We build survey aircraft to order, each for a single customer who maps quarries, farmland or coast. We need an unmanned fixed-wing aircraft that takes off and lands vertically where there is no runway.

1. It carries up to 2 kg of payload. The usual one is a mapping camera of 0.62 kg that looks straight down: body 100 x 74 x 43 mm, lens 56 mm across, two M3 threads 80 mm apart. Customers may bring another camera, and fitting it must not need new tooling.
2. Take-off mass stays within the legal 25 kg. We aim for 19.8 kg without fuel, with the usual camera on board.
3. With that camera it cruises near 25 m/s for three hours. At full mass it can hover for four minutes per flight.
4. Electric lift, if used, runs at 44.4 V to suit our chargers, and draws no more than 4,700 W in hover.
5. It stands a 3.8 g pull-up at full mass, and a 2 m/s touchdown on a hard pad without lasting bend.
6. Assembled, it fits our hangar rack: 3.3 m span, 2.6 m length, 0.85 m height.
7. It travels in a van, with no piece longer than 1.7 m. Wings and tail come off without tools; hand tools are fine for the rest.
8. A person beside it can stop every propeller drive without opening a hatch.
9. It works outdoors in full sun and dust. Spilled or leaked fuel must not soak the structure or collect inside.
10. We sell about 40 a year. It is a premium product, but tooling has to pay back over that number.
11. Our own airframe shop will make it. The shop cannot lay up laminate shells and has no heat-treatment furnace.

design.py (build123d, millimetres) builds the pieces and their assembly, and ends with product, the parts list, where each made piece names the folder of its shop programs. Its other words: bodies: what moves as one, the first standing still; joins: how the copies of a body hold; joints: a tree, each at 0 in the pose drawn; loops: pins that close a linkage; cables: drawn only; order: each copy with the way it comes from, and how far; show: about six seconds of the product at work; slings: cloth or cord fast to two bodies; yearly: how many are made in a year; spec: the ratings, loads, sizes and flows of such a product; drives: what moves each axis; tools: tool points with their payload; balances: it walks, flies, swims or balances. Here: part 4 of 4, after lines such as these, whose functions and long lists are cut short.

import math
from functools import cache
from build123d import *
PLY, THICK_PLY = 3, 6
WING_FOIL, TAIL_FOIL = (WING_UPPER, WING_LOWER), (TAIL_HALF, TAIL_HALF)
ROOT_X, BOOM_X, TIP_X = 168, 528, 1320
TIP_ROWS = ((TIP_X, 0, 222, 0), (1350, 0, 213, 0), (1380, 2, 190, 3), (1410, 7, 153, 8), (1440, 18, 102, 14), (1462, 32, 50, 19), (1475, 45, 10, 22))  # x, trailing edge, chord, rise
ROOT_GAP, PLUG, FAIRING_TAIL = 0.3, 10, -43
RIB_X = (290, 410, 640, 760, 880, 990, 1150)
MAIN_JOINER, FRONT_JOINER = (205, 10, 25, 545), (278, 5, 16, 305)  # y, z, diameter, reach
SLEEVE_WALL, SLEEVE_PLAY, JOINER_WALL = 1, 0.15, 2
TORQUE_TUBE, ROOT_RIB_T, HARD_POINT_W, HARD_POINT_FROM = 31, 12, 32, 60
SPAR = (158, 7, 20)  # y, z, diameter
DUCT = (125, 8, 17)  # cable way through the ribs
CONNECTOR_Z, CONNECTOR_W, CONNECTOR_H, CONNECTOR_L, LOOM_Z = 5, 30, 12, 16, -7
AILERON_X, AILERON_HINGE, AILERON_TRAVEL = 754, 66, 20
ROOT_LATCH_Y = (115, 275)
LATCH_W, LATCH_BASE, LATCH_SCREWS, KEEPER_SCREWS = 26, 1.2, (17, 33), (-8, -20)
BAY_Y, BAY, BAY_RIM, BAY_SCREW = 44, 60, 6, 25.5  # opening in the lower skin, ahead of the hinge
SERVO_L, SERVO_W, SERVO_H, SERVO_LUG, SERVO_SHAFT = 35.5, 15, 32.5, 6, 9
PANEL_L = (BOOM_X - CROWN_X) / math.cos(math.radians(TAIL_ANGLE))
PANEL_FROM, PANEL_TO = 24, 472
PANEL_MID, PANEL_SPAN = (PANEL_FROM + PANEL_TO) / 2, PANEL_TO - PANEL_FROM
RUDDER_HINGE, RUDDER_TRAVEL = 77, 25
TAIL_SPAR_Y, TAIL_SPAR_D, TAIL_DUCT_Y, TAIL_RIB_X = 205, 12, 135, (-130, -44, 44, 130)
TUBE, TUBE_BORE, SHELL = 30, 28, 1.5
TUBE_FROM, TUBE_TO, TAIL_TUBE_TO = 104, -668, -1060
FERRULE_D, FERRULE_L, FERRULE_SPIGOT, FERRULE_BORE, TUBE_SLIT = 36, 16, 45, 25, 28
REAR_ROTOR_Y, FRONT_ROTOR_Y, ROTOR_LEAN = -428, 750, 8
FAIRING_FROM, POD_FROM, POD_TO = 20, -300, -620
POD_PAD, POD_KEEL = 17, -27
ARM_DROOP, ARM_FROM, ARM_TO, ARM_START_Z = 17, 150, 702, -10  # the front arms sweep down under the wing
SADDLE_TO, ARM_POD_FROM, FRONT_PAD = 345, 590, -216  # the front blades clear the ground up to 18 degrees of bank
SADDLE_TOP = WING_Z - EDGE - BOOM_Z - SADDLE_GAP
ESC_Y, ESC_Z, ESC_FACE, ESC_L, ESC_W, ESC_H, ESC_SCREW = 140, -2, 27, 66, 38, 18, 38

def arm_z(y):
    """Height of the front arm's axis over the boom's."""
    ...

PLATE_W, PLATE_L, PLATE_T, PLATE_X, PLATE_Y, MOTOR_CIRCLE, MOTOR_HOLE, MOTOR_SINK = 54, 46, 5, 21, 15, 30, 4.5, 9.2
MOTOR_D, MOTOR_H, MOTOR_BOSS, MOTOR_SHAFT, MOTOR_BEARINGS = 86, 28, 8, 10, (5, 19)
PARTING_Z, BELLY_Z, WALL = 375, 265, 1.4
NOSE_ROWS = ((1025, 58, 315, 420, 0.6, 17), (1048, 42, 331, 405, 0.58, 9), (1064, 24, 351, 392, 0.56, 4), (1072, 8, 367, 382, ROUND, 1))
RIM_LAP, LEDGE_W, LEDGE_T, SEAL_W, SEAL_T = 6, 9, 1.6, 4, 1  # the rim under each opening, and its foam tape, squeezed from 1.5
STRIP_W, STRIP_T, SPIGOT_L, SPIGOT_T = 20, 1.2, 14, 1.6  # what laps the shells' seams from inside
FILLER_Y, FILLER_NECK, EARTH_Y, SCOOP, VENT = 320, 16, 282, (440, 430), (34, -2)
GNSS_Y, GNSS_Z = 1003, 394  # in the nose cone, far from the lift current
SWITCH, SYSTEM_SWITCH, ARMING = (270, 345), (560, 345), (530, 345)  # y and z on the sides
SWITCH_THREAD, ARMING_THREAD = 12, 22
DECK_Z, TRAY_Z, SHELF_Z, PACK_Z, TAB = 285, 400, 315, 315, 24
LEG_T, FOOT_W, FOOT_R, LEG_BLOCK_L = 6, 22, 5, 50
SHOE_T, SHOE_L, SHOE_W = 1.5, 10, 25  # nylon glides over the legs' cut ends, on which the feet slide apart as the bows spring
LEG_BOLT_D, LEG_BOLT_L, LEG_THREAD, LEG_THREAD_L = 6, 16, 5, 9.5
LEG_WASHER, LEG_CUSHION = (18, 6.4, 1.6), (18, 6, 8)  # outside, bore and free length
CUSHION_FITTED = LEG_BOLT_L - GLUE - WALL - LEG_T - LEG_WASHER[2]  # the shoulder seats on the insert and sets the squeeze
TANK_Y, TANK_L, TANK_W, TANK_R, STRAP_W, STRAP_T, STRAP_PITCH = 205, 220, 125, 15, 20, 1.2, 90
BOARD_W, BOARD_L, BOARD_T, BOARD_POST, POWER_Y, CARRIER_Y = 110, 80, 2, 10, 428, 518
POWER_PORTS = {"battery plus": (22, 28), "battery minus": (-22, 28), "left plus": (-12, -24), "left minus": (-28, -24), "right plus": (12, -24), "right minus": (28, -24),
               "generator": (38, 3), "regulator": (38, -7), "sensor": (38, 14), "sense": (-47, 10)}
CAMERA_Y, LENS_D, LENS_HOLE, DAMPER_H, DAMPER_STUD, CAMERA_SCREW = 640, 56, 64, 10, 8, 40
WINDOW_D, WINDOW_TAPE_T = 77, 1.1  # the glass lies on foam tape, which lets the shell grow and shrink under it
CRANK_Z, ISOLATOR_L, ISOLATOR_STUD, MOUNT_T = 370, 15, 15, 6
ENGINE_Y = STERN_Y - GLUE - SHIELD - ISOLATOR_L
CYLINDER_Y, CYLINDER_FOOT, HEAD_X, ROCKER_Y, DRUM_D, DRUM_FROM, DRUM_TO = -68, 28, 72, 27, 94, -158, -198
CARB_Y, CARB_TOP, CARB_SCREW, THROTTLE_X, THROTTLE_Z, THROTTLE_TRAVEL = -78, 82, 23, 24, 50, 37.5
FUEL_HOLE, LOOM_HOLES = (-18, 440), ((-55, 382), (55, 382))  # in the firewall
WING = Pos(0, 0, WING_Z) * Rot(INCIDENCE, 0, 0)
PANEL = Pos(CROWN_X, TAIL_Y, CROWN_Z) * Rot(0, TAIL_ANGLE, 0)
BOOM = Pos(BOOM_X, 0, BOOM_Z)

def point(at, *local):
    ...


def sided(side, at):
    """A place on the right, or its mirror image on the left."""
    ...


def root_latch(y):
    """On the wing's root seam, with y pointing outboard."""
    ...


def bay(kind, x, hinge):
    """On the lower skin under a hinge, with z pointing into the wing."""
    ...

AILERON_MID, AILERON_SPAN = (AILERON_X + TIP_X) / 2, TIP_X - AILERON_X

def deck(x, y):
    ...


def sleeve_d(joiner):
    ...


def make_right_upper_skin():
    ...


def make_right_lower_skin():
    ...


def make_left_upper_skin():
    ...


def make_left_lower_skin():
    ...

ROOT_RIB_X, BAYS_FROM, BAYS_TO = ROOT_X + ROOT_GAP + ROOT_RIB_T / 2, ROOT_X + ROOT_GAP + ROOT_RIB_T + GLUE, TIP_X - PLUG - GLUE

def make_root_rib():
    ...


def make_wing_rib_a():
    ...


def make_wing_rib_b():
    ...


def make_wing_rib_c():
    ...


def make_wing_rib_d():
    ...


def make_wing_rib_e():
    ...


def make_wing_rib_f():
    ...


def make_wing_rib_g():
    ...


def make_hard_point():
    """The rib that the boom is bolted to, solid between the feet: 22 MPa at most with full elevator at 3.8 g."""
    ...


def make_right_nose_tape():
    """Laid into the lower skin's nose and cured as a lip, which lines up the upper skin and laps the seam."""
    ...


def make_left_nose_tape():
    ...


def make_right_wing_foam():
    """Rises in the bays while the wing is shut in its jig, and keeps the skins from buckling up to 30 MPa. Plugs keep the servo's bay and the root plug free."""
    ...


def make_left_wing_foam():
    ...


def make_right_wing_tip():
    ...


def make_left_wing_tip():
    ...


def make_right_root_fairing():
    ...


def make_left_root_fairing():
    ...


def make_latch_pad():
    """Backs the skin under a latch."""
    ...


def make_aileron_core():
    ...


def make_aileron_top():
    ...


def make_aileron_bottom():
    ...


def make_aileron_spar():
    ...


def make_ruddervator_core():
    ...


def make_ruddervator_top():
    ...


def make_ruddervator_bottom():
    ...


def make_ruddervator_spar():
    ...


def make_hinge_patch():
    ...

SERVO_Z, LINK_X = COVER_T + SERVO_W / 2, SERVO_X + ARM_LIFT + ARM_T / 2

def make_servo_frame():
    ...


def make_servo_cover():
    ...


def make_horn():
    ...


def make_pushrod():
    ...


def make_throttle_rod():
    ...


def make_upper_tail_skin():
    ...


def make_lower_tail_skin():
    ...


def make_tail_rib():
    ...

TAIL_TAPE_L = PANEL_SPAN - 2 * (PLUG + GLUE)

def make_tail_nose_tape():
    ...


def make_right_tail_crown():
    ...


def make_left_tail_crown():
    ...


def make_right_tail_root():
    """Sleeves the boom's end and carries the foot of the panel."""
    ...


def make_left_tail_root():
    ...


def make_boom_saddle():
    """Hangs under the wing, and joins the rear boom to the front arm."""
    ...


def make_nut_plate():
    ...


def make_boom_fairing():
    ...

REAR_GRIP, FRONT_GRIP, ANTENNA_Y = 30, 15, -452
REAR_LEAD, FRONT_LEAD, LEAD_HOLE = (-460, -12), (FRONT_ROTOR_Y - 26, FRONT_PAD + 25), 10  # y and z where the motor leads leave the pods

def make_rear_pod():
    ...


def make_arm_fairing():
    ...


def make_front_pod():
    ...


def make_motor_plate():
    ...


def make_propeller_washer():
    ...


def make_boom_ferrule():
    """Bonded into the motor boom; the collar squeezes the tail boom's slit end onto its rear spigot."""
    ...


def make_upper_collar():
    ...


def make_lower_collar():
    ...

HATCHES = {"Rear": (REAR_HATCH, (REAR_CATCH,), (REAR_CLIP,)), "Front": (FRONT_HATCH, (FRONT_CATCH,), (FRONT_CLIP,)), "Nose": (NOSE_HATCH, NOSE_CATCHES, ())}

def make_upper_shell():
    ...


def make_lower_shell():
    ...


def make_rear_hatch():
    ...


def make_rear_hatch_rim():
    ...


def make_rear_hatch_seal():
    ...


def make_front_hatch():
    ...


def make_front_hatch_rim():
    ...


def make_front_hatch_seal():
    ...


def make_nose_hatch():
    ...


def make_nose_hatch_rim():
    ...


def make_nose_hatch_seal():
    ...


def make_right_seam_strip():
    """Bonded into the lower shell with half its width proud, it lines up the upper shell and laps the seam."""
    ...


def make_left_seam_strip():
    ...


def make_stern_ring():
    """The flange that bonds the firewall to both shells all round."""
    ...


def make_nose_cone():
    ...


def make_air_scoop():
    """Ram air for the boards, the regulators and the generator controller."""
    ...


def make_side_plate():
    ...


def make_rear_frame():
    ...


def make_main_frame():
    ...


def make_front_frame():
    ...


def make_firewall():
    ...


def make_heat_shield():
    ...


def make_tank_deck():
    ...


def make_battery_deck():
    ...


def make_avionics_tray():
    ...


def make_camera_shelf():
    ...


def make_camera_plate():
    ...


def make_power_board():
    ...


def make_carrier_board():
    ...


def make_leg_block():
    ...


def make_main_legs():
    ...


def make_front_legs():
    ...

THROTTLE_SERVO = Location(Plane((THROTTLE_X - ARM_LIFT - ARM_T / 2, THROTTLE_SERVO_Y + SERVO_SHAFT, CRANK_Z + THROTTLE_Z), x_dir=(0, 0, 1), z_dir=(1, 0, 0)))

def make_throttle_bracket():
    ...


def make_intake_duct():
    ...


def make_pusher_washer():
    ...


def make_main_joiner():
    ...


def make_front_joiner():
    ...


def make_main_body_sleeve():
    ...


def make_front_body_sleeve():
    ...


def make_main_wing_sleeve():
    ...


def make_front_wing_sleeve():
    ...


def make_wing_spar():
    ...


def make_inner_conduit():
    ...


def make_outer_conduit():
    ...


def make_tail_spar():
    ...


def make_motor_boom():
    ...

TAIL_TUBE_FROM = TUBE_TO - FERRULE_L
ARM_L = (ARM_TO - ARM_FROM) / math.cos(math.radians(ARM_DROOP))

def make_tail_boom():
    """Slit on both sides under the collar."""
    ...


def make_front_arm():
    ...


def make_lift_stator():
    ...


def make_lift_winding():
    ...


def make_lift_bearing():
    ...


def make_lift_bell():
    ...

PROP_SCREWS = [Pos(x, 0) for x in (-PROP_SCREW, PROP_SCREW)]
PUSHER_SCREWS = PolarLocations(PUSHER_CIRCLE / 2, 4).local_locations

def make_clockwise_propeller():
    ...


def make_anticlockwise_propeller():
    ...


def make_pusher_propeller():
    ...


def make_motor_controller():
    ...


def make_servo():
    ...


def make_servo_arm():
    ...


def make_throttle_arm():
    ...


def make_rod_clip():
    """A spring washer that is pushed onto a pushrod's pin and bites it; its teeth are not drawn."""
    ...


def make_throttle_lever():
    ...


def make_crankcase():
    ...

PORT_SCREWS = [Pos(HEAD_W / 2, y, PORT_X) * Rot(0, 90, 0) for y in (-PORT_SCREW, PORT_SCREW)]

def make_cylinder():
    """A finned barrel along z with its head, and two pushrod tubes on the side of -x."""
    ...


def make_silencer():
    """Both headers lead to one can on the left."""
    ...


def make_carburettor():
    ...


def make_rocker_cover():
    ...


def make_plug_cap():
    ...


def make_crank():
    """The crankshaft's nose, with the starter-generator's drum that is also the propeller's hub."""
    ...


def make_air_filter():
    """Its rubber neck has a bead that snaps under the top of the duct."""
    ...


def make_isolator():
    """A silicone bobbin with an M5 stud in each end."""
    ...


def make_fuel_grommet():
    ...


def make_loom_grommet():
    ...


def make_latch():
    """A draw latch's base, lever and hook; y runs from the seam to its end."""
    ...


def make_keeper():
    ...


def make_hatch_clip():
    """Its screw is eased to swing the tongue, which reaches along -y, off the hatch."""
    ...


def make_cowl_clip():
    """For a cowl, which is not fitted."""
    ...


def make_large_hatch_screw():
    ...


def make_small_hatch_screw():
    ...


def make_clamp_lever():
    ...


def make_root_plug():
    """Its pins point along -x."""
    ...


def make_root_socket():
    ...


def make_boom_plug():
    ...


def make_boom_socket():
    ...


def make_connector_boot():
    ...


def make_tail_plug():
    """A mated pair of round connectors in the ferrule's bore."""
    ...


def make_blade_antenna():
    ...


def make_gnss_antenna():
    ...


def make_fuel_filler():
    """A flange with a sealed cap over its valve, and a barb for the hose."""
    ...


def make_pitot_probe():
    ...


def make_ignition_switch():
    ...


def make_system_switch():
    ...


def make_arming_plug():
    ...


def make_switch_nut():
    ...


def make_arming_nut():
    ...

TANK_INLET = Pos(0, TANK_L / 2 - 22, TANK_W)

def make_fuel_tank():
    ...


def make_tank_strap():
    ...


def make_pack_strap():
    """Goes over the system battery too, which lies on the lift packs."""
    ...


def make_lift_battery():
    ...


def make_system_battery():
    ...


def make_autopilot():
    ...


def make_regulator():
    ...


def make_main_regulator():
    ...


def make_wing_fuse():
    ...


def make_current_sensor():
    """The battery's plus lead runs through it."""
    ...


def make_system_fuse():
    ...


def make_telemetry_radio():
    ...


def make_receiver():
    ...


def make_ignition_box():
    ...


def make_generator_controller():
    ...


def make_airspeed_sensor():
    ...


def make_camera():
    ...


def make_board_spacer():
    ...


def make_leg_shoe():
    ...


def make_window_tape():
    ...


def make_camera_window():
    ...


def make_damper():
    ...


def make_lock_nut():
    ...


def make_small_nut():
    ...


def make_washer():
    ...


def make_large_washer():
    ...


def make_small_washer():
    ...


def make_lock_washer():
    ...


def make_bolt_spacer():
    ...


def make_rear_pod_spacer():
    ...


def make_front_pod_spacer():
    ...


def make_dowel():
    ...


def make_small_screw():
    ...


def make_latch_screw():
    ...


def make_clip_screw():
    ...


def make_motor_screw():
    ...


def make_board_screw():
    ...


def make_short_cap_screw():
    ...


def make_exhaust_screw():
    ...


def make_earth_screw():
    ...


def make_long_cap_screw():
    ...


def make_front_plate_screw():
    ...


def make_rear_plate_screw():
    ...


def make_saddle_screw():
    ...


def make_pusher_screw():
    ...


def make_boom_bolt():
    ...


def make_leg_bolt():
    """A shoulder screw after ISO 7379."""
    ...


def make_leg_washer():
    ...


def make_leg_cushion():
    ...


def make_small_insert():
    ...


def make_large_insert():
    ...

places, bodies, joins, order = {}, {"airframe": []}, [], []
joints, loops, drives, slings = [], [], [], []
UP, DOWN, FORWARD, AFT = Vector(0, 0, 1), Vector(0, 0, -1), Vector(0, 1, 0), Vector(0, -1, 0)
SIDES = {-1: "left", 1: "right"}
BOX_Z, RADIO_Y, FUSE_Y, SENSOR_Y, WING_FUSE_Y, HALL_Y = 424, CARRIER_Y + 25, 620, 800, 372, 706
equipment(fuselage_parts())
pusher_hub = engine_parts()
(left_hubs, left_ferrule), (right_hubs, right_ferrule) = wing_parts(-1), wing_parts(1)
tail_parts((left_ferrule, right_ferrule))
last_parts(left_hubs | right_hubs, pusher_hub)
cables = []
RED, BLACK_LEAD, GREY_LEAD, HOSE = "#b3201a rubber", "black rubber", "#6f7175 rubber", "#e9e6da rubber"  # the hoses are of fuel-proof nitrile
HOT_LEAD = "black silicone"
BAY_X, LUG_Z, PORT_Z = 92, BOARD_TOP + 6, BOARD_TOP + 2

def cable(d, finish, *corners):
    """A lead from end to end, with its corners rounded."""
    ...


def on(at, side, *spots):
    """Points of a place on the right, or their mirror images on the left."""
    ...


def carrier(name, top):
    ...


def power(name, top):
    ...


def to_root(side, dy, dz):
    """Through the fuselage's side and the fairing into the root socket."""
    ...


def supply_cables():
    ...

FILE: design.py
def avionics_cables():
    cable(4, GREY_LEAD, *carrier("GNSS", 484), (-92, 600, 470), (-92, 690, 408), (-92, 800, 408), (-82, 900, 406), (-56, 965, 402), (-20, GNSS_Y - 15, GNSS_Z + 3))
    for side, name, top in ((-1, "telemetry", 437), (1, "receiver", 435)):
        cable(4, GREY_LEAD, *carrier(name, 456), (side * 76, CARRIER_Y + 23, 456), (side * 76, CARRIER_Y + 23, top))
    cable(4, GREY_LEAD, *carrier("airspeed", 452), (84, 580, 452), (84, 690, 418), (84, 745, 418), (75, 770, BOX_Z), (75, SENSOR_Y - 12, BOX_Z))
    cable(4, GREY_LEAD, *carrier("camera", 440), (0, 579, 440), (0, 579, 355), (0, CAMERA_Y - 37, 355))
    for dz in (-2.1, 2.1):  # total and static pressure
        cable(4, HOSE, (0, NOSE_ROWS[-1][0] - 24, PARTING_Z + dz), (0, 1010, PARTING_Z + dz), (60, 965, 400 + dz), (82, 900, 406 + dz), (76, 840, BOX_Z + dz), (75, SENSOR_Y + 12, BOX_Z + dz))
    cable(2.5, BLACK_LEAD, (-79, RADIO_Y - 28.5, 414), (-BAY_X - 8, 508, 414), (-BAY_X - 8, 300, 416), (-BAY_X - 8, 190, 424), *on(WING, -1, (100, DUCT[0] + 2, LOOM_Z - 3)), *to_root(-1, 2, -3))


def engine_cables():
    (left_x, hole_z), (right_x, _) = LOOM_HOLES
    cap_y = ENGINE_Y + CYLINDER_Y + 22
    cable(5, HOT_LEAD, (-58, -111.5, 352), (left_x - 2, -136, hole_z), (left_x - 2, -187, hole_z), (-115, -192, CRANK_Z), (-115, cap_y, CRANK_Z))
    cable(5, HOT_LEAD, (-44, -100, 345), (right_x + 3, -122, hole_z), (right_x + 3, -187, hole_z), (115, -192, CRANK_Z), (115, cap_y, CRANK_Z))
    cable(2.5, HOT_LEAD, (-49, -111.5, 352), (left_x + 4, -136, hole_z), (left_x + 4, -190, hole_z), (-23, -190, hole_z))
    cable(6, HOT_LEAD, (52, -102.5, 352), (right_x - 3, -136, hole_z), (right_x - 3, -195, hole_z), (23, -195, hole_z))
    cable(4, GREY_LEAD, *carrier("switch", 464), (-BAY_X + 5, CARRIER_Y + 2, 464), (-BAY_X + 5, CARRIER_Y - 25, 372), (-BAY_X + 5, SWITCH[0] + 40, 372), (-105, SWITCH[0] + 5, SWITCH[1] + 2))
    cable(4, GREY_LEAD, *carrier("ignition", 469), (-BAY_X, CARRIER_Y + 12, 469), (-BAY_X, CARRIER_Y - 20, 352), (-BAY_X, 20, 352), (-55, -22, 345), (-55, -48.5, 345))
    cable(5, RED, *power("generator", 462), (BAY_X, POWER_Y + 2, 462), (BAY_X, POWER_Y - 10, 398), (BAY_X, 20, 398), (56, -12, 398), (56, -14, 370))
    cable(2.5, GREY_LEAD, *carrier("generator", 466), (BAY_X - 6, CARRIER_Y - 45, 466), (BAY_X - 6, POWER_Y + 15, 388), (BAY_X - 6, 24, 388), (56, 2, 388), (56, 2, 370))
    cable(2.5, HOT_LEAD, *carrier("throttle", 440), (20, 440, 456), (20, 300, 452), (20, 150, 424), (0, -30, 400), (left_x + 1, -125, hole_z + 4.5), (left_x + 1, -171, hole_z + 4.5), (-8, -171, 420),
          point(THROTTLE_SERVO, 0, -SERVO_L / 2, -SERVO_H + 5))
    filler, inlet = Vector(deck(0.01, FILLER_Y)), point(Pos(0, TANK_Y, DECK_Z + PLY) * TANK_INLET, 0, 0, 10)
    cable(10, HOSE, filler - (0, 0, 18), filler - (0, 0, 38), inlet + (0, 0, 20), inlet)
    cable(2, "#3f8f3a rubber", Vector(deck(0.01, EARTH_Y)) - (0, 0, 7), filler - (0, FILLER_NECK / 2, 7))
    cap, carb_y = Vector(0, TANK_Y - TANK_L / 2 + 30, DECK_Z + PLY + TANK_W + 16), ENGINE_Y + CARB_Y
    cable(5, HOSE, cap + (6, 0, 0), cap + (6, 0, 18), (FUEL_HOLE[0], -60, FUEL_HOLE[1]), (FUEL_HOLE[0], -196, FUEL_HOLE[1]), (-44, -222, 444), (-44, carb_y, 424), (-15, carb_y - 4, 424))
    cable(4, HOSE, (15, carb_y - 8, 442), (38, carb_y - 8, 446), (38, carb_y + 8, 416), (15, carb_y + 8, 414))
    cable(3, "#9c5a4a rubber", cap + (-6, 0, 0), cap + (-6, 0, 42), (-50, 70, 478), *on(WING, -1, (80, *VENT), (128, *VENT), (144, 62, 22), (146, ROOT_LATCH_Y[0] - LATCH_W / 2, 22)))


def wing_cables(side):
    hand, (duct_y, duct_z), plug_x = SIDES[side], DUCT[:2], ROOT_X + ROOT_GAP + CONNECTOR_L
    pod, plug_z = BOOM * Rot(0, ROTOR_LEAN, 0), SADDLE_TOP - CONNECTOR_L

    def in_wing(d, finish, dy, dz):
        """From the root plug through the conduit to the boom's socket."""
        cable(d, finish, *on(WING, side, (plug_x, duct_y + dy, duct_z + dz), (BOOM_X - CONNECTOR_H / 2, duct_y + dy, duct_z + dz)))

    def from_board(pole, top):
        x, y = POWER_PORTS[f"{hand} {pole}"]
        return [(x, POWER_Y + y, LUG_Z), (x, POWER_Y + y, top)]

    def aft_to_root(x, z, dy):
        """Outboard of the side plate, clear of the tank."""
        return [*on(Pos(), side, (x, 200, z)), *on(WING, side, (x, duct_y + dy, LOOM_Z + 2)), *to_root(side, dy, 2)]

    cable(5.5, RED, *from_board("plus", 478), *on(Pos(), side, (78, WING_FUSE_Y + 16, 478), (78, WING_FUSE_Y + 16, BOX_Z + 2)))
    cable(5.5, RED, *on(Pos(), side, (83, WING_FUSE_Y - 24, BOX_Z - 6)), *aft_to_root(83, BOX_Z - 6, -3))
    cable(5.5, BLACK_LEAD, *from_board("minus", 471), *on(Pos(), side, (90, WING_FUSE_Y + 24, 471), (90, WING_FUSE_Y + 24, BOX_Z - 6)), *aft_to_root(90, BOX_Z - 6, 3))
    for finish, dy in ((RED, -3), (BLACK_LEAD, 3)):
        in_wing(5.5, finish, dy, 1.5)
        cable(5.5, finish, *on(BOOM, side, (0, duct_y + dy, plug_z), (0, duct_y + dy, ESC_Z - 6), (ESC_FACE, duct_y + dy, ESC_Z - 6)))
        cable(4, finish, *on(BOOM, side, (-ESC_FACE, ESC_Y - 5 + dy, ESC_Z + 4), (ESC_FACE, ESC_Y - 5 + dy, ESC_Z + 4)))
    cable(4, GREY_LEAD, *carrier(hand + " wing", 448), (side * 46, 190, 452), *on(WING, side, (50, duct_y - 16, LOOM_Z - 3), (92, duct_y - 12, LOOM_Z - 3)), *to_root(side, -2, -3))
    in_wing(4, GREY_LEAD, -2.2, -3.5)
    in_wing(4, GREY_LEAD, 2.2, -3.5)
    cable(2.5, GREY_LEAD, *on(BOOM, side, (-3, duct_y - 7, plug_z), (-3, duct_y - 7, ESC_Z + 3), (-ESC_FACE, duct_y - 7, ESC_Z + 3)))
    cable(2.5, GREY_LEAD, *on(BOOM, side, (-ESC_FACE, ESC_Y, ESC_Z - 1), (ESC_FACE, ESC_Y, ESC_Z - 1)))
    plug_y = TAIL_TUBE_FROM - FERRULE_SPIGOT + 12
    cable(4, GREY_LEAD, *on(BOOM, side, (3, duct_y - 9, plug_z), (3, duct_y - 9, -4), (0, plug_y, 0)))
    servo = sided(side, WING * Pos(AILERON_MID, 0, 0)) * bay(WING_FOIL, 0, AILERON_HINGE)
    # The aileron's lead loops through the boom's socket.
    cable(4, GREY_LEAD, *on(WING, side, (BOOM_X + CONNECTOR_H / 2, duct_y, duct_z), (RIB_X[5] + 1, duct_y, duct_z)),
          *(point(servo, *spot) for spot in ((-15 - side * 23, BAY_Y + 34, SERVO_Z + 2), (-15, BAY_Y + 32, SERVO_Z + 2), (-15, BAY_Y + SERVO_L / 2, SERVO_Z + 2))))
    servo = sided(side, PANEL * Pos(PANEL_MID, 0, 0)) * bay(TAIL_FOIL, 0, RUDDER_HINGE)
    cable(4, GREY_LEAD, *on(BOOM, side, (0, plug_y - 30, 0)), *on(PANEL, side, (PANEL_L, TAIL_DUCT_Y, 0), (PANEL_TO - 30, TAIL_DUCT_Y, 0), (PANEL_MID + 70, TAIL_DUCT_Y + 22, 0)),
          *(point(servo, -15, BAY_Y + y, SERVO_Z + 2) for y in (36, SERVO_L / 2)))
    for k in (-1, 0, 1):
        under = Vector(3.7 * k, 0, 0.4 * abs(k) - 17.8)
        spread = Vector(0, 2.2 * k, 2.2 - 3.3 * abs(k))
        wide = 3.4 * (k == 0)
        out = 1 if k > 0 else -1  # one phase loops round the outboard side of the rear pod
        cable(3.2, BLACK_LEAD, *on(BOOM, side, (-ESC_FACE, duct_y + 3.5 * k, ESC_Z), under + (0, duct_y - 7 + 3.5 * k, 0), under + (0, POD_FROM - 20, 0)),
              *on(pod, side, under + (0, -425, -1), spread + (out * 12, REAR_LEAD[0], -19), spread + (out * 26, *REAR_LEAD), spread + (out * (47 + wide), *REAR_LEAD), spread + (out * (55 + wide), REAR_ROTOR_Y - 6, POD_PAD + PLATE_T + 3),
                  (out * 41, REAR_ROTOR_Y + 3.3 * k, POD_PAD + PLATE_T + 3)))
        cable(3.2, BLACK_LEAD, *on(BOOM, side, (ESC_FACE, ESC_Y - 3.5, ESC_Z - 2 + 3.3 * k), (3.5 * k, ESC_Y - 3.5, ARM_START_Z + 3 + 2 * k), (3.5 * k, ARM_TO, arm_z(ARM_TO)), spread + (0, *FRONT_LEAD),
                                   spread + (-56 - wide, *FRONT_LEAD), spread + (-58 - wide, FRONT_ROTOR_Y - 4, FRONT_PAD - PLATE_T - 3), (-41, FRONT_ROTOR_Y + 3.3 * k, FRONT_PAD - PLATE_T - 3)))
    if side < 0:
        in_wing(2.5, BLACK_LEAD, 0, 5)
        cable(2.5, BLACK_LEAD, *on(BOOM, side, (-3, duct_y - 3, plug_z), (-3, duct_y - 3, -16), (6.5, TUBE_FROM + 4, -15.6), (5, POD_FROM - 20, -16.2)), *on(pod, side, (0, ANTENNA_Y, -17), (0, ANTENNA_Y, POD_KEEL)))
    # The lanyard of the front latch's safety pin; the pin is not drawn
    keeper = WING * root_latch(ROOT_LATCH_Y[1])
    cable(3, BLACK_LEAD, *on(keeper, side, (0, KEEPER_SCREWS[1] - 4, 2), (4, KEEPER_SCREWS[1] - 20, 7)), *on(Pos(*deck(91, 230)), side, (0, 0, 3)))


supply_cables()
avionics_cables()
engine_cables()
for side in SIDES:
    wing_cables(side)


def copies(name, piece):
    return [at * piece for at in places[name]]


if __name__ == "__main__":
    assembly = Compound(children=[
        *copies("Lower shell", make_lower_shell()),  # Lower shell
        *copies("Window tape", make_window_tape()),  # Window tape
        *copies("Camera window", make_camera_window()),  # Camera window
        *copies("Side plate", make_side_plate()),  # Side plate
        *copies("Tank deck", make_tank_deck()),  # Tank deck
        *copies("Battery deck", make_battery_deck()),  # Battery deck
        *copies("Avionics tray", make_avionics_tray()),  # Avionics tray
        *copies("Camera shelf", make_camera_shelf()),  # Camera shelf
        *copies("Rear frame", make_rear_frame()),  # Rear frame
        *copies("Main frame", make_main_frame()),  # Main frame
        *copies("Front frame", make_front_frame()),  # Front frame
        *copies("Firewall", make_firewall()),  # Firewall
        *copies("Leg block", make_leg_block()),  # Leg block

        *copies("Large insert", make_large_insert()),  # Large insert
        *copies("Throttle bracket", make_throttle_bracket()),  # Throttle bracket
        *copies("Servo", make_servo()),  # Servo
        *copies("Throttle arm", make_throttle_arm()),  # Throttle arm
        *copies("Small screw", make_small_screw()),  # Small screw
        *copies("Board spacer", make_board_spacer()),  # Board spacer
        *copies("Short cap screw", make_short_cap_screw()),  # Short cap screw
        *copies("Ignition box", make_ignition_box()),  # Ignition box
        *copies("Generator controller", make_generator_controller()),  # Generator controller
        *copies("Regulator", make_regulator()),  # Regulator
        *copies("Telemetry radio", make_telemetry_radio()),  # Telemetry radio
        *copies("Receiver", make_receiver()),  # Receiver
        *copies("System fuse", make_system_fuse()),  # System fuse
        *copies("Airspeed sensor", make_airspeed_sensor()),  # Airspeed sensor
        *copies("Damper", make_damper()),  # Damper
        *copies("Small nut", make_small_nut()),  # Small nut
        *copies("Fuel tank", make_fuel_tank()),  # Fuel tank
        *copies("Tank strap", make_tank_strap()),  # Tank strap
        *copies("Main legs", make_main_legs()),  # Main legs
        *copies("Leg shoe", make_leg_shoe()),  # Leg shoe
        *copies("Leg cushion", make_leg_cushion()),  # Leg cushion
        *copies("Leg washer", make_leg_washer()),  # Leg washer
        *copies("Leg bolt", make_leg_bolt()),  # Leg bolt
        *copies("Front legs", make_front_legs()),  # Front legs
        *copies("Ignition switch", make_ignition_switch()),  # Ignition switch
        *copies("Switch nut", make_switch_nut()),  # Switch nut
        *copies("Arming plug", make_arming_plug()),  # Arming plug
        *copies("Arming nut", make_arming_nut()),  # Arming nut
        *copies("Heat shield", make_heat_shield()),  # Heat shield
        *copies("Loom grommet", make_loom_grommet()),  # Loom grommet
        *copies("Fuel grommet", make_fuel_grommet()),  # Fuel grommet
        *copies("Isolator", make_isolator()),  # Isolator
        *copies("Washer", make_washer()),  # Washer
        *copies("Lock nut", make_lock_nut()),  # Lock nut
        *copies("Upper shell", make_upper_shell()),  # Upper shell
        *copies("Left seam strip", make_left_seam_strip()),  # Left seam strip
        *copies("Right seam strip", make_right_seam_strip()),  # Right seam strip
        *copies("Stern ring", make_stern_ring()),  # Stern ring
        *copies("System switch", make_system_switch()),  # System switch
        *copies("Main regulator", make_main_regulator()),  # Main regulator
        *copies("Current sensor", make_current_sensor()),  # Current sensor
        *copies("Wing fuse", make_wing_fuse()),  # Wing fuse
        *copies("Small washer", make_small_washer()),  # Small washer
        *copies("Rear hatch rim", make_rear_hatch_rim()),  # Rear hatch rim
        *copies("Rear hatch seal", make_rear_hatch_seal()),  # Rear hatch seal
        *copies("Front hatch rim", make_front_hatch_rim()),  # Front hatch rim
        *copies("Front hatch seal", make_front_hatch_seal()),  # Front hatch seal
        *copies("Nose hatch rim", make_nose_hatch_rim()),  # Nose hatch rim
        *copies("Nose hatch seal", make_nose_hatch_seal()),  # Nose hatch seal
        *copies("Fuel filler", make_fuel_filler()),  # Fuel filler
        *copies("Earth screw", make_earth_screw()),  # Earth screw
        *copies("Connector boot", make_connector_boot()),  # Connector boot
        *copies("Lock washer", make_lock_washer()),  # Lock washer
        *copies("Exhaust screw", make_exhaust_screw()),  # Exhaust screw
        *copies("Left nose tape", make_left_nose_tape()),  # Left nose tape
        *copies("Right nose tape", make_right_nose_tape()),  # Right nose tape
        *copies("Tail nose tape", make_tail_nose_tape()),  # Tail nose tape
        *copies("Inner conduit", make_inner_conduit()),  # Inner conduit
        *copies("Outer conduit", make_outer_conduit()),  # Outer conduit
        *copies("Bolt spacer", make_bolt_spacer()),  # Bolt spacer
        *copies("Boom socket", make_boom_socket()),  # Boom socket
        *copies("Left wing foam", make_left_wing_foam()),  # Left wing foam
        *copies("Right wing foam", make_right_wing_foam()),  # Right wing foam
        *copies("Nut plate", make_nut_plate()),  # Nut plate
        *copies("Boom plug", make_boom_plug()),  # Boom plug
        *copies("Rear pod spacer", make_rear_pod_spacer()),  # Rear pod spacer
        *copies("Front pod spacer", make_front_pod_spacer()),  # Front pod spacer
        *copies("Large washer", make_large_washer()),  # Large washer
        *copies("Small insert", make_small_insert()),  # Small insert
        *copies("GNSS antenna", make_gnss_antenna()),  # GNSS antenna
        *copies("Air scoop", make_air_scoop()),  # Air scoop
        *copies("Cowl clip", make_cowl_clip()),  # Cowl clip
        *copies("Nose cone", make_nose_cone()),  # Nose cone
        *copies("Pitot probe", make_pitot_probe()),  # Pitot probe
        *copies("Main body sleeve", make_main_body_sleeve()),  # Main body sleeve
        *copies("Front body sleeve", make_front_body_sleeve()),  # Front body sleeve
        *copies("Left root fairing", make_left_root_fairing()),  # Left root fairing
        *copies("Root socket", make_root_socket()),  # Root socket
        *copies("Right root fairing", make_right_root_fairing()),  # Right root fairing
        *copies("Main joiner", make_main_joiner()),  # Main joiner
        *copies("Front joiner", make_front_joiner()),  # Front joiner
        *copies("Power board", make_power_board()),  # Power board
        *copies("Board screw", make_board_screw()),  # Board screw
        *copies("Carrier board", make_carrier_board()),  # Carrier board
        *copies("Autopilot", make_autopilot()),  # Autopilot
        *copies("Camera plate", make_camera_plate()),  # Camera plate
        *copies("Camera", make_camera()),  # Camera
        *copies("Lift battery", make_lift_battery()),  # Lift battery
        *copies("System battery", make_system_battery()),  # System battery
        *copies("Pack strap", make_pack_strap()),  # Pack strap
        *copies("Crankcase", make_crankcase()),  # Crankcase
        *copies("Crank", make_crank()),  # Crank
        *copies("Carburettor", make_carburettor()),  # Carburettor
        *copies("Throttle lever", make_throttle_lever()),  # Throttle lever
        *copies("Cylinder", make_cylinder()),  # Cylinder
        *copies("Rocker cover", make_rocker_cover()),  # Rocker cover
        *copies("Plug cap", make_plug_cap()),  # Plug cap
        *copies("Silencer", make_silencer()),  # Silencer
        *copies("Throttle rod", make_throttle_rod()),  # Throttle rod
        *copies("Intake duct", make_intake_duct()),  # Intake duct
        *copies("Air filter", make_air_filter()),  # Air filter
        *copies("Left lower skin", make_left_lower_skin()),  # Left lower skin
        *copies("Wing spar", make_wing_spar()),  # Wing spar
        *copies("Root rib", make_root_rib()),  # Root rib
        *copies("Wing rib a", make_wing_rib_a()),  # Wing rib a
        *copies("Wing rib b", make_wing_rib_b()),  # Wing rib b
        *copies("Hard point", make_hard_point()),  # Hard point
        *copies("Wing rib c", make_wing_rib_c()),  # Wing rib c
        *copies("Wing rib d", make_wing_rib_d()),  # Wing rib d
        *copies("Wing rib e", make_wing_rib_e()),  # Wing rib e
        *copies("Wing rib f", make_wing_rib_f()),  # Wing rib f
        *copies("Wing rib g", make_wing_rib_g()),  # Wing rib g
        *copies("Main wing sleeve", make_main_wing_sleeve()),  # Main wing sleeve
        *copies("Front wing sleeve", make_front_wing_sleeve()),  # Front wing sleeve
        *copies("Dowel", make_dowel()),  # Dowel
        *copies("Root plug", make_root_plug()),  # Root plug
        *copies("Aileron spar", make_aileron_spar()),  # Aileron spar
        *copies("Servo frame", make_servo_frame()),  # Servo frame
        *copies("Left upper skin", make_left_upper_skin()),  # Left upper skin
        *copies("Latch pad", make_latch_pad()),  # Latch pad
        *copies("Left wing tip", make_left_wing_tip()),  # Left wing tip
        *copies("Aileron core", make_aileron_core()),  # Aileron core
        *copies("Aileron top", make_aileron_top()),  # Aileron top
        *copies("Aileron bottom", make_aileron_bottom()),  # Aileron bottom
        *copies("Horn", make_horn()),  # Horn
        *copies("Hinge patch", make_hinge_patch()),  # Hinge patch
        *copies("Servo cover", make_servo_cover()),  # Servo cover
        *copies("Servo arm", make_servo_arm()),  # Servo arm
        *copies("Pushrod", make_pushrod()),  # Pushrod
        *copies("Rod clip", make_rod_clip()),  # Rod clip
        *copies("Boom saddle", make_boom_saddle()),  # Boom saddle
        *copies("Motor boom", make_motor_boom()),  # Motor boom
        *copies("Boom fairing", make_boom_fairing()),  # Boom fairing
        *copies("Rear pod", make_rear_pod()),  # Rear pod
        *copies("Boom ferrule", make_boom_ferrule()),  # Boom ferrule
        *copies("Tail plug", make_tail_plug()),  # Tail plug
        *copies("Front arm", make_front_arm()),  # Front arm
        *copies("Arm fairing", make_arm_fairing()),  # Arm fairing
        *copies("Front pod", make_front_pod()),  # Front pod
        *copies("Motor controller", make_motor_controller()),  # Motor controller
        *copies("Motor plate", make_motor_plate()),  # Motor plate
        *copies("Lift stator", make_lift_stator()),  # Lift stator
        *copies("Lift bell", make_lift_bell()),  # Lift bell
        *copies("Lift winding", make_lift_winding()),  # Lift winding
        *copies("Lift bearing", make_lift_bearing()),  # Lift bearing
        *copies("Motor screw", make_motor_screw()),  # Motor screw
        *copies("Rear plate screw", make_rear_plate_screw()),  # Rear plate screw
        *copies("Front plate screw", make_front_plate_screw()),  # Front plate screw
        *copies("Blade antenna", make_blade_antenna()),  # Blade antenna
        *copies("Boom bolt", make_boom_bolt()),  # Boom bolt
        *copies("Saddle screw", make_saddle_screw()),  # Saddle screw
        *copies("Latch", make_latch()),  # Latch
        *copies("Keeper", make_keeper()),  # Keeper
        *copies("Latch screw", make_latch_screw()),  # Latch screw
        *copies("Right lower skin", make_right_lower_skin()),  # Right lower skin
        *copies("Right upper skin", make_right_upper_skin()),  # Right upper skin
        *copies("Right wing tip", make_right_wing_tip()),  # Right wing tip
        *copies("Lower tail skin", make_lower_tail_skin()),  # Lower tail skin
        *copies("Tail spar", make_tail_spar()),  # Tail spar
        *copies("Tail rib", make_tail_rib()),  # Tail rib
        *copies("Ruddervator spar", make_ruddervator_spar()),  # Ruddervator spar
        *copies("Upper tail skin", make_upper_tail_skin()),  # Upper tail skin
        *copies("Left tail crown", make_left_tail_crown()),  # Left tail crown
        *copies("Left tail root", make_left_tail_root()),  # Left tail root
        *copies("Tail boom", make_tail_boom()),  # Tail boom
        *copies("Ruddervator core", make_ruddervator_core()),  # Ruddervator core
        *copies("Ruddervator top", make_ruddervator_top()),  # Ruddervator top
        *copies("Ruddervator bottom", make_ruddervator_bottom()),  # Ruddervator bottom
        *copies("Right tail crown", make_right_tail_crown()),  # Right tail crown
        *copies("Right tail root", make_right_tail_root()),  # Right tail root
        *copies("Upper collar", make_upper_collar()),  # Upper collar
        *copies("Lower collar", make_lower_collar()),  # Lower collar
        *copies("Clamp lever", make_clamp_lever()),  # Clamp lever
        *copies("Rear hatch", make_rear_hatch()),  # Rear hatch
        *copies("Large hatch screw", make_large_hatch_screw()),  # Large hatch screw
        *copies("Front hatch", make_front_hatch()),  # Front hatch
        *copies("Small hatch screw", make_small_hatch_screw()),  # Small hatch screw
        *copies("Nose hatch", make_nose_hatch()),  # Nose hatch
        *copies("Hatch clip", make_hatch_clip()),  # Hatch clip
        *copies("Clip screw", make_clip_screw()),  # Clip screw
        *copies("Clockwise propeller", make_clockwise_propeller()),  # Clockwise propeller
        *copies("Propeller washer", make_propeller_washer()),  # Propeller washer
        *copies("Long cap screw", make_long_cap_screw()),  # Long cap screw
        *copies("Anticlockwise propeller", make_anticlockwise_propeller()),  # Anticlockwise propeller
        *copies("Pusher propeller", make_pusher_propeller()),  # Pusher propeller
        *copies("Pusher washer", make_pusher_washer()),  # Pusher washer
        *copies("Pusher screw", make_pusher_screw()),  # Pusher screw
    ])

WHITE, BLACK = "white paint", "black plastic"


def made(material, finish, *names):
    return {name: {"folder": name.lower().replace(" ", "_"), "material": material, "finish": finish} for name in names}


def unit(bought, finish, material, grams, **more):
    return {"bought": bought, "finish": finish, "material": material, "grams": grams, **more}


def carbon(what, outside, inside, length, finish="black plastic"):
    return unit(f"roll-wrapped {what} tube {outside:g} x {inside:g}, {length:.0f} long", finish, "carbon fibre", round(math.pi / 4 * (outside ** 2 - inside ** 2) * length * 0.0016))


def thread(d, start, end, male=False):
    return {"male": male, "d": d, "pitch": {3: 0.5, 4: 0.7, 5: 0.8, 12: 0.75, 22: 1}[d], "from": start, "to": end}


def tapped(d, spots, start, end):
    return [thread(d, point(at, 0, 0, start), point(at, 0, 0, end)) for at in spots]


ROTOR_THRUST, PUSHER_THRUST = 100, 110  # newtons at full power
WING_LIFT, LIFT_X = 390, 730  # newtons on each panel at 3.8 g, and where they act
ENGINE_UNIT = "four-stroke opposed twin-cylinder petrol engine 60 cc 3 kW with carburettor and 48 V starter motor-generator"
MOTOR_UNIT = "brushless outrunner motor 86 x 36, 180 rpm/V, 44.4 V 2600 W peak"
SERVO_UNIT = "coreless steel-gear servo 7.4 V 1.96 N m, 35.5 x 15 x 32.5"
LATCH_UNIT = "stainless draw latch with keeper"

product = {
    "name": "Twin-boom VTOL survey aircraft",
    "yearly": 40,
    "pieces": {
        **made("ABS", WHITE, "Upper shell", "Lower shell", "Right upper skin", "Left upper skin", "Right lower skin", "Left lower skin",
               "Upper tail skin", "Lower tail skin", "Aileron top", "Aileron bottom", "Ruddervator top", "Ruddervator bottom"),
        **made("PA12", WHITE, "Rear hatch", "Front hatch", "Nose hatch", "Nose cone", "Air scoop", "Right root fairing", "Left root fairing", "Right wing tip", "Left wing tip", "Boom saddle", "Boom fairing", "Rear pod",
               "Arm fairing", "Front pod", "Right tail crown", "Left tail crown", "Right tail root", "Left tail root", "Servo cover"),
        **made("PA12", "white plastic", "Hard point", "Servo frame", "Horn", "Rear hatch rim", "Front hatch rim", "Nose hatch rim", "Stern ring", "Latch pad", "Leg block"),
        **made("PA12", "black paint", "Intake duct", "Throttle bracket"),
        **made("plywood", "plywood", "Side plate", "Rear frame", "Main frame", "Front frame", "Firewall", "Tank deck", "Battery deck", "Avionics tray", "Camera shelf",
               "Camera plate", "Root rib", *("Wing rib " + letter for letter in "abcdefg"), "Tail rib"),
        **made("spruce", "spruce", "Aileron spar", "Ruddervator spar"),
        **made("foam", "white foam", "Aileron core", "Ruddervator core"),
        **made("fabric", "black fabric", "Hinge patch"),
        **made("stainless spring steel 301", "stainless steel", "Pushrod", "Throttle rod"),
        **made("stainless steel 304", "stainless steel", "Nut plate"),
        **made("aluminium 5052-H32", "aluminium", "Heat shield"),
        **made("aluminium 7075-T6", WHITE, "Main legs", "Front legs"),
        **made("aluminium 6061-T6", "#1c1c1e anodised", "Boom ferrule", "Upper collar", "Lower collar", "Motor plate", "Propeller washer", "Pusher washer"),
        **made("FR4", "green", "Power board", "Carrier board"),
        "Main joiner": carbon("ground carbon", MAIN_JOINER[2], MAIN_JOINER[2] - 2 * JOINER_WALL, 2 * MAIN_JOINER[3] - 5),
        "Front joiner": carbon("ground carbon", FRONT_JOINER[2], FRONT_JOINER[2] - 2 * JOINER_WALL, 2 * FRONT_JOINER[3] - 5),
        "Main body sleeve": carbon("glass", sleeve_d(MAIN_JOINER), MAIN_JOINER[2] + SLEEVE_PLAY, 2 * ROOT_X),
        "Front body sleeve": carbon("glass", sleeve_d(FRONT_JOINER), FRONT_JOINER[2] + SLEEVE_PLAY, 2 * ROOT_X),
        "Main wing sleeve": carbon("capped +-45 degree carbon", TORQUE_TUBE, MAIN_JOINER[2] + SLEEVE_PLAY, MAIN_JOINER[3] - ROOT_X),
        "Front wing sleeve": carbon("capped glass", sleeve_d(FRONT_JOINER), FRONT_JOINER[2] + SLEEVE_PLAY, FRONT_JOINER[3] - ROOT_X),
        "Wing spar": carbon("carbon", SPAR[2], SPAR[2] - 2, TIP_X - ROOT_X - 1),
        "Tail spar": carbon("carbon", TAIL_SPAR_D, TAIL_SPAR_D - 2, PANEL_SPAN + 4),
        "Motor boom": carbon("carbon", TUBE, TUBE_BORE, TUBE_FROM - TUBE_TO, WHITE),
        "Tail boom": carbon("end-slit carbon", TUBE, TUBE_BORE, TAIL_TUBE_FROM - TAIL_TUBE_TO, WHITE),
        "Front arm": carbon("carbon", TUBE, TUBE_BORE, ARM_L),
        **{hand + " wing foam": unit("two-part rigid polyurethane pour foam 32 kg/m3, 5 l", "#e8dfb8 foam", "foam", 160) for hand in ("Left", "Right")},
        **{hand + " nose tape": unit(f"glass tape 30 wide in epoxy, {BAYS_TO - BAYS_FROM:.0f} long", "#dfe6d5 plastic", "glass fibre", 21, flexible=True) for hand in ("Left", "Right")},
        "Tail nose tape": unit(f"glass tape 30 wide in epoxy, {TAIL_TAPE_L:.0f} long", "#dfe6d5 plastic", "glass fibre", 8, flexible=True),
        **{hand + " seam strip": unit(f"ABS strip {STRIP_W} x {STRIP_T}, 1140 long", "white plastic", "ABS", 29, flexible=True) for hand in ("Left", "Right")},
        **{end + " hatch seal": unit(f"closed-cell EPDM foam tape {SEAL_W} x 1.5, self-adhesive", "#8a8a8a foam", "foam", 1) for end in HATCHES},
        "Inner conduit": unit("thin-wall polycarbonate tube 16.8 x 16.2, 330 long", "white plastic", "PC", 6),
        "Outer conduit": unit("thin-wall polycarbonate tube 16.8 x 16.2, 454 long", "white plastic", "PC", 8),
        "Bolt spacer": unit("round spacer 8 x 5.3, 19 long", "stainless steel", "stainless steel 304", 4.2),
        "Rear pod spacer": unit("round spacer 6 x 3.2, 30 long", "aluminium", "aluminium", 1.6),
        "Front pod spacer": unit("round spacer 6 x 3.2, 15 long", "aluminium", "aluminium", 0.8),
        "Large washer": unit("large plain washer 5.3 x 15 x 1.2", "stainless steel", "stainless steel 304", 1.5),
        "Lock washer": unit("wedge-locking washer pair M3, for 500 C", "stainless steel", "stainless steel 316", 0.3),
        "Crankcase": unit(ENGINE_UNIT, "aluminium", "aluminium", 850),
        "Cylinder": unit(ENGINE_UNIT, "aluminium", "aluminium", 350, threads=tapped(3, PORT_SCREWS, 0, -6)),
        "Silencer": unit("two-into-one exhaust with silencer for a 60 cc twin", "stainless steel", "stainless steel 304", 200),
        "Crank": unit(ENGINE_UNIT, "black paint", "steel", 620, threads=tapped(4, PUSHER_SCREWS, -DRUM_TO, -DRUM_TO - 14)),
        "Carburettor": unit(ENGINE_UNIT, "#26262a paint", "aluminium", 90, threads=tapped(3, [Pos(x, CARB_Y) for x in (-CARB_SCREW, CARB_SCREW)], CARB_TOP, CARB_TOP - 6)),
        "Throttle lever": unit(ENGINE_UNIT, "steel", "steel", 6),
        "Rocker cover": unit(ENGINE_UNIT, "black paint", "aluminium", 14),
        "Plug cap": unit(ENGINE_UNIT, "black rubber", "bakelite", 16),
        "Air filter": unit("round air filter 56 mm with a beaded rubber neck", "black rubber", "rubber NBR", 25),
        "Isolator": unit("silicone bobbin mount 25 x 15, M5 studs", "#6e1c16 rubber", "silicone", 16, threads=[thread(5, (0, 0, 0), (0, 0, -ISOLATOR_STUD), True), thread(5, (0, 0, ISOLATOR_L), (0, 0, ISOLATOR_L + ISOLATOR_STUD), True)]),
        "Loom grommet": unit("rubber grommet 16 x 13", "black rubber", "rubber NBR", 1),
        "Fuel grommet": unit("rubber grommet 9 x 5.4", "black rubber", "rubber NBR", 0.5),
        "Lift stator": unit(MOTOR_UNIT, "black paint", "aluminium", 165, threads=tapped(4, PolarLocations(MOTOR_CIRCLE / 2, 4).local_locations, 0, 6)),
        "Lift winding": unit(MOTOR_UNIT, "copper", "copper", 85),
        "Lift bearing": unit(MOTOR_UNIT, "steel", "steel", 5),
        "Lift bell": unit(MOTOR_UNIT, "black paint", "aluminium", 130, threads=tapped(3, PROP_SCREWS, MOTOR_H + MOTOR_BOSS, MOTOR_H + MOTOR_BOSS - 9)),
        "Clockwise propeller": unit("carbon propeller 22 x 7.4 inch, clockwise", "#e4e4e4 paint", "carbon fibre", 48),
        "Anticlockwise propeller": unit("carbon propeller 22 x 7.4 inch, anticlockwise", "#e4e4e4 paint", "carbon fibre", 48),
        "Pusher propeller": unit("carbon pusher propeller 20 x 14 inch", BLACK, "carbon fibre", 105),
        "Motor controller": unit("brushless motor controller 44.4 V 60 A, 80 A peak", "black paint", "aluminium", 74),
        "Servo": unit(SERVO_UNIT, "#a82a22 paint", "aluminium", 39),
        "Servo arm": unit(SERVO_UNIT, "aluminium", "aluminium", 3),
        "Throttle arm": unit(SERVO_UNIT, "aluminium", "aluminium", 3),
        "Rod clip": unit("push-on retaining washer 2 x 6", "stainless steel", "stainless spring steel 301", 0.06, flexible=True),
        "Latch": unit(LATCH_UNIT, "stainless steel", "stainless steel 304", 14),
        "Keeper": unit(LATCH_UNIT, "stainless steel", "stainless steel 304", 5),
        "Hatch clip": unit("stainless hatch turn clip", "stainless steel", "stainless steel 304", 6),
        "Cowl clip": unit("cowl toggle clip", "blackened steel", "stainless steel 304", 8),
        "Large hatch screw": unit("coin-slot panel screw M4x10, head 24", "stainless steel", "aluminium", 4, threads=[thread(4, (0, 0, 0), (0, 0, -10), True)]),
        "Small hatch screw": unit("coin-slot panel screw M4x10, head 14", "aluminium", "aluminium", 2, threads=[thread(4, (0, 0, 0), (0, 0, -10), True)]),
        "Clamp lever": unit("adjustable clamp lever M4x16", BLACK, "steel", 8, threads=[thread(4, (0, 0, 0), (0, 0, -16), True)]),
        "Root plug": unit("keyed wing plug, 2 x 120 A, coax and 6 signal pins", BLACK, "PA6", 16),
        "Root socket": unit("keyed wing socket, 2 x 120 A, coax and 6 signal pins", BLACK, "PA6", 16),
        "Boom plug": unit("keyed wing plug, 2 x 120 A, coax and 6 signal pins", BLACK, "PA6", 16),
        "Boom socket": unit("keyed side-entry wing socket, 2 x 120 A, coax and 6 signal pins", BLACK, "PA6", 18),
        "Connector boot": unit("floating rubber mount for a 30 x 12 connector", "black rubber", "rubber NBR", 2.5),
        "Tail plug": unit("keyed round 3-pin connector pair", BLACK, "PA6", 8),
        "Blade antenna": unit("blade antenna 900 MHz", "white plastic", "ABS", 25),
        "GNSS antenna": unit("GNSS antenna with compass 5 V", BLACK, "ASA", 35),
        "Pitot probe": unit("pitot-static probe 8 mm", "stainless steel", "aluminium", 10),
        "Ignition switch": unit("sealed toggle switch 12 V 5 A", "stainless steel", "brass C360", 14, threads=[thread(SWITCH_THREAD, (0, 0, 0), (0, 0, -8), True)]),
        "System switch": unit("sealed toggle switch 28 V 15 A", "stainless steel", "brass C360", 18, threads=[thread(SWITCH_THREAD, (0, 0, 0), (0, 0, -8), True)]),
        "Switch nut": unit("serrated panel nut M12x0.75", "steel", "steel", 1.3, threads=[thread(SWITCH_THREAD, (0, 0, 0), (0, 0, 3))]),
        "Arming plug": unit("anti-spark arming plug with 200 A slow fuse, in panel socket 60 V", "#c0281e plastic", "PA6", 45, threads=[thread(ARMING_THREAD, (0, 0, 0), (0, 0, -9), True)]),
        "Arming nut": unit("serrated panel nut M22x1", BLACK, "PA6", 2, threads=[thread(ARMING_THREAD, (0, 0, 0), (0, 0, 4))]),
        "System fuse": unit("blade fuse 15 A 32 V in holder", BLACK, "PA6", 8),
        "Wing fuse": unit("bolt-down slow fuse 80 A 58 V in sealed holder", BLACK, "PA6", 20),
        "Current sensor": unit("Hall-effect ring current sensor 250 A, 5 V 0.1 W", BLACK, "PA6", 14),
        "Fuel filler": unit("flanged fuel filler valve 50 mm with cap, 8 mm barb", "#1c1c1e anodised", "aluminium", 28),
        "Fuel tank": unit("petrol tank 3.2 l with filling barb, filtered pickup and vent", "#e9e4cf plastic", "HDPE", 220),
        "Tank strap": unit("hook-and-loop strap 20 x 550", "black fabric", "fabric", 9),
        "Pack strap": unit("hook-and-loop strap 20 x 480", "black fabric", "fabric", 8),
        "Lift battery": unit("lithium polymer battery 6S 22.2 V 10 Ah 25C with fuse, protection and thermistor", "#27406e plastic", "battery", 1380),
        "System battery": unit("lithium polymer battery 4S 14.8 V 5 Ah with protection and thermistor", "#27406e plastic", "battery", 470),
        "Autopilot": unit("autopilot module with inertial sensors and barometer 5 V 3 W", "#d9661f paint", "aluminium", 35),
        "Regulator": unit("switching regulator 14.8 V to 7.4 V 10 A", "#2c62b8 plastic", "aluminium", 36),
        "Main regulator": unit("switching regulator 22 to 60 V in, 7.9 V 10 A out", "#2c62b8 plastic", "aluminium", 45),
        "Telemetry radio": unit("telemetry radio 900 MHz 5 V 4 W", "aluminium", "aluminium", 30),
        "Receiver": unit("control receiver 2.4 GHz 5 V 0.5 W", BLACK, "ABS", 15),
        "Ignition box": unit("twin CDI ignition 7.4 V 5 W", "aluminium", "aluminium", 95),
        "Generator controller": unit("starter-generator controller 48 V 500 W", "black paint", "aluminium", 210),
        "Airspeed sensor": unit("differential pressure sensor 5 V 0.1 W", BLACK, "ABS", 8),
        "Camera": unit("full-frame mapping camera with 35 mm lens 7.4 V 6 W", BLACK, "aluminium", 620, threads=tapped(3, [Pos(x, 0) for x in (-CAMERA_SCREW, CAMERA_SCREW)], 0, 7)),
        "Board spacer": unit("hexagon spacer M3 x 10, tapped through", "brass", "brass C360", 1.6, threads=[thread(3, (0, 0, 0), (0, 0, BOARD_POST))]),
        "Leg shoe": unit(f"UV-stabilised nylon glide cap for flat bar {SHOE_W} x {LEG_T}", "#dcdcdc plastic", "PA6", 2),
        "Leg cushion": unit("rubber washer {} x {} x {}, 70 Shore A, squeezed to {:.1f}".format(*LEG_CUSHION, CUSHION_FITTED), "black rubber", "rubber EPDM", 2.1),
        "Leg washer": unit("large plain washer {1} x {0} x {2}".format(*LEG_WASHER), "stainless steel", "stainless steel 304", 2.8),
        "Leg bolt": unit(f"socket shoulder screw {LEG_BOLT_D} x {LEG_BOLT_L}, M{LEG_THREAD}", "stainless steel", "stainless steel 304", 7.3,
                         threads=[thread(LEG_THREAD, (0, 0, -LEG_BOLT_L), (0, 0, -LEG_BOLT_L - LEG_THREAD_L), True)]),
        "Window tape": unit(f"double-sided acrylic foam tape, ring {WINDOW_D} x {LENS_HOLE} x {WINDOW_TAPE_T}", "#8a8a8a foam", "foam", 1),
        "Camera window": unit(f"coated filter glass {WINDOW_D} x 2", "clear", "glass", 23),
        "Damper": unit("silicone bobbin mount 12 x 10, M3 studs", "#3b7fc4 rubber", "silicone", 3,
                       threads=[thread(3, (0, 0, 0), (0, 0, -DAMPER_STUD), True), thread(3, (0, 0, DAMPER_H), (0, 0, DAMPER_H + DAMPER_STUD), True)]),
        **{name: {"bought": standard} for name, standard in (
            ("Small screw", "TAPPING 2.2x6.5"), ("Latch screw", "TAPPING 2.2x9.5"), ("Clip screw", "ISO7380 M4x10"), ("Motor screw", "ISO10642 M4x10"), ("Short cap screw", "ISO4762 M3x8"),
            ("Long cap screw", "ISO4762 M3x16"), ("Front plate screw", "ISO4762 M3x20"), ("Rear plate screw", "ISO4762 M3x35"), ("Saddle screw", "ISO4762 M4x16"),
            ("Pusher screw", "ISO4762 M4x30"), ("Lock nut", "ISO7040 M5"), ("Small nut", "ISO10511 M3"), ("Small insert", "INSERT M4x8"), ("Large insert", "INSERT M5x8"),
            ("Dowel", "ISO2338 6x40"), ("Washer", "ISO7089 M5"), ("Board screw", "ISO4762 M3x6"), ("Small washer", "ISO7089 M3"), ("Exhaust screw", "ISO4762 M3x10"))},
        "Earth screw": {"bought": "ISO7380 M3x8", "finish": "stainless steel"},
        "Boom bolt": {"bought": "ISO4762 M5x25", "finish": "blackened steel"},
    },
    "bodies": bodies,
    "joins": joins,
    "joints": joints,
    "loops": loops,
    "slings": slings,
    "drives": drives,
    "balances": True,
    "tools": [{"on": "Camera plate-1", "at": [0, CAMERA_Y, SHELF_Z], "payload_kg": 2}],
    "cables": cables,
    "order": order,
    "show": [
        {"move": {"left aileron": 20, "right aileron": -20, "left ruddervator": 25, "right ruddervator": 25}, "seconds": 0.8},
        {"move": {"left aileron": -20, "right aileron": 20, "left ruddervator": -25, "right ruddervator": -25}, "seconds": 1},
        {"move": {"left aileron": 0, "right aileron": 0, "left ruddervator": 0, "right ruddervator": 0, "throttle": -30}, "seconds": 0.6},
        {"move": {"left rear rotor": 1440, "right rear rotor": -1440, "left front rotor": 1440, "right front rotor": -1440, "pusher": 360}, "seconds": 2, "steady": True},
        {"move": {"throttle": 35, "pusher": 2160, "left ruddervator": -15, "right ruddervator": -15}, "seconds": 2, "steady": True},
    ],
    "spec": {"grams": 19800, "size": [2 * TIP_ROWS[-1][0], None, None], "volts": 44.4, "watts": 4700,
             "hot": {"Crankcase-1": 80, "Crank-1": 70, "Carburettor-1": 45, "Throttle lever-1": 45, "Cylinder-1": 160, "Cylinder-2": 160, "Silencer-1": 350},
             "loads": [*({"on": f"Motor plate-{k}", "newtons": ROTOR_THRUST, "way": UP} for k in range(1, 5)), {"on": "Crankcase-1", "newtons": PUSHER_THRUST, "way": FORWARD},
                       *({"on": f"Wing spar-{k + 1}", "newtons": WING_LIFT, "way": UP, "at": point(WING, side * LIFT_X, *SPAR[:2])} for k, side in enumerate(SIDES))]},
}
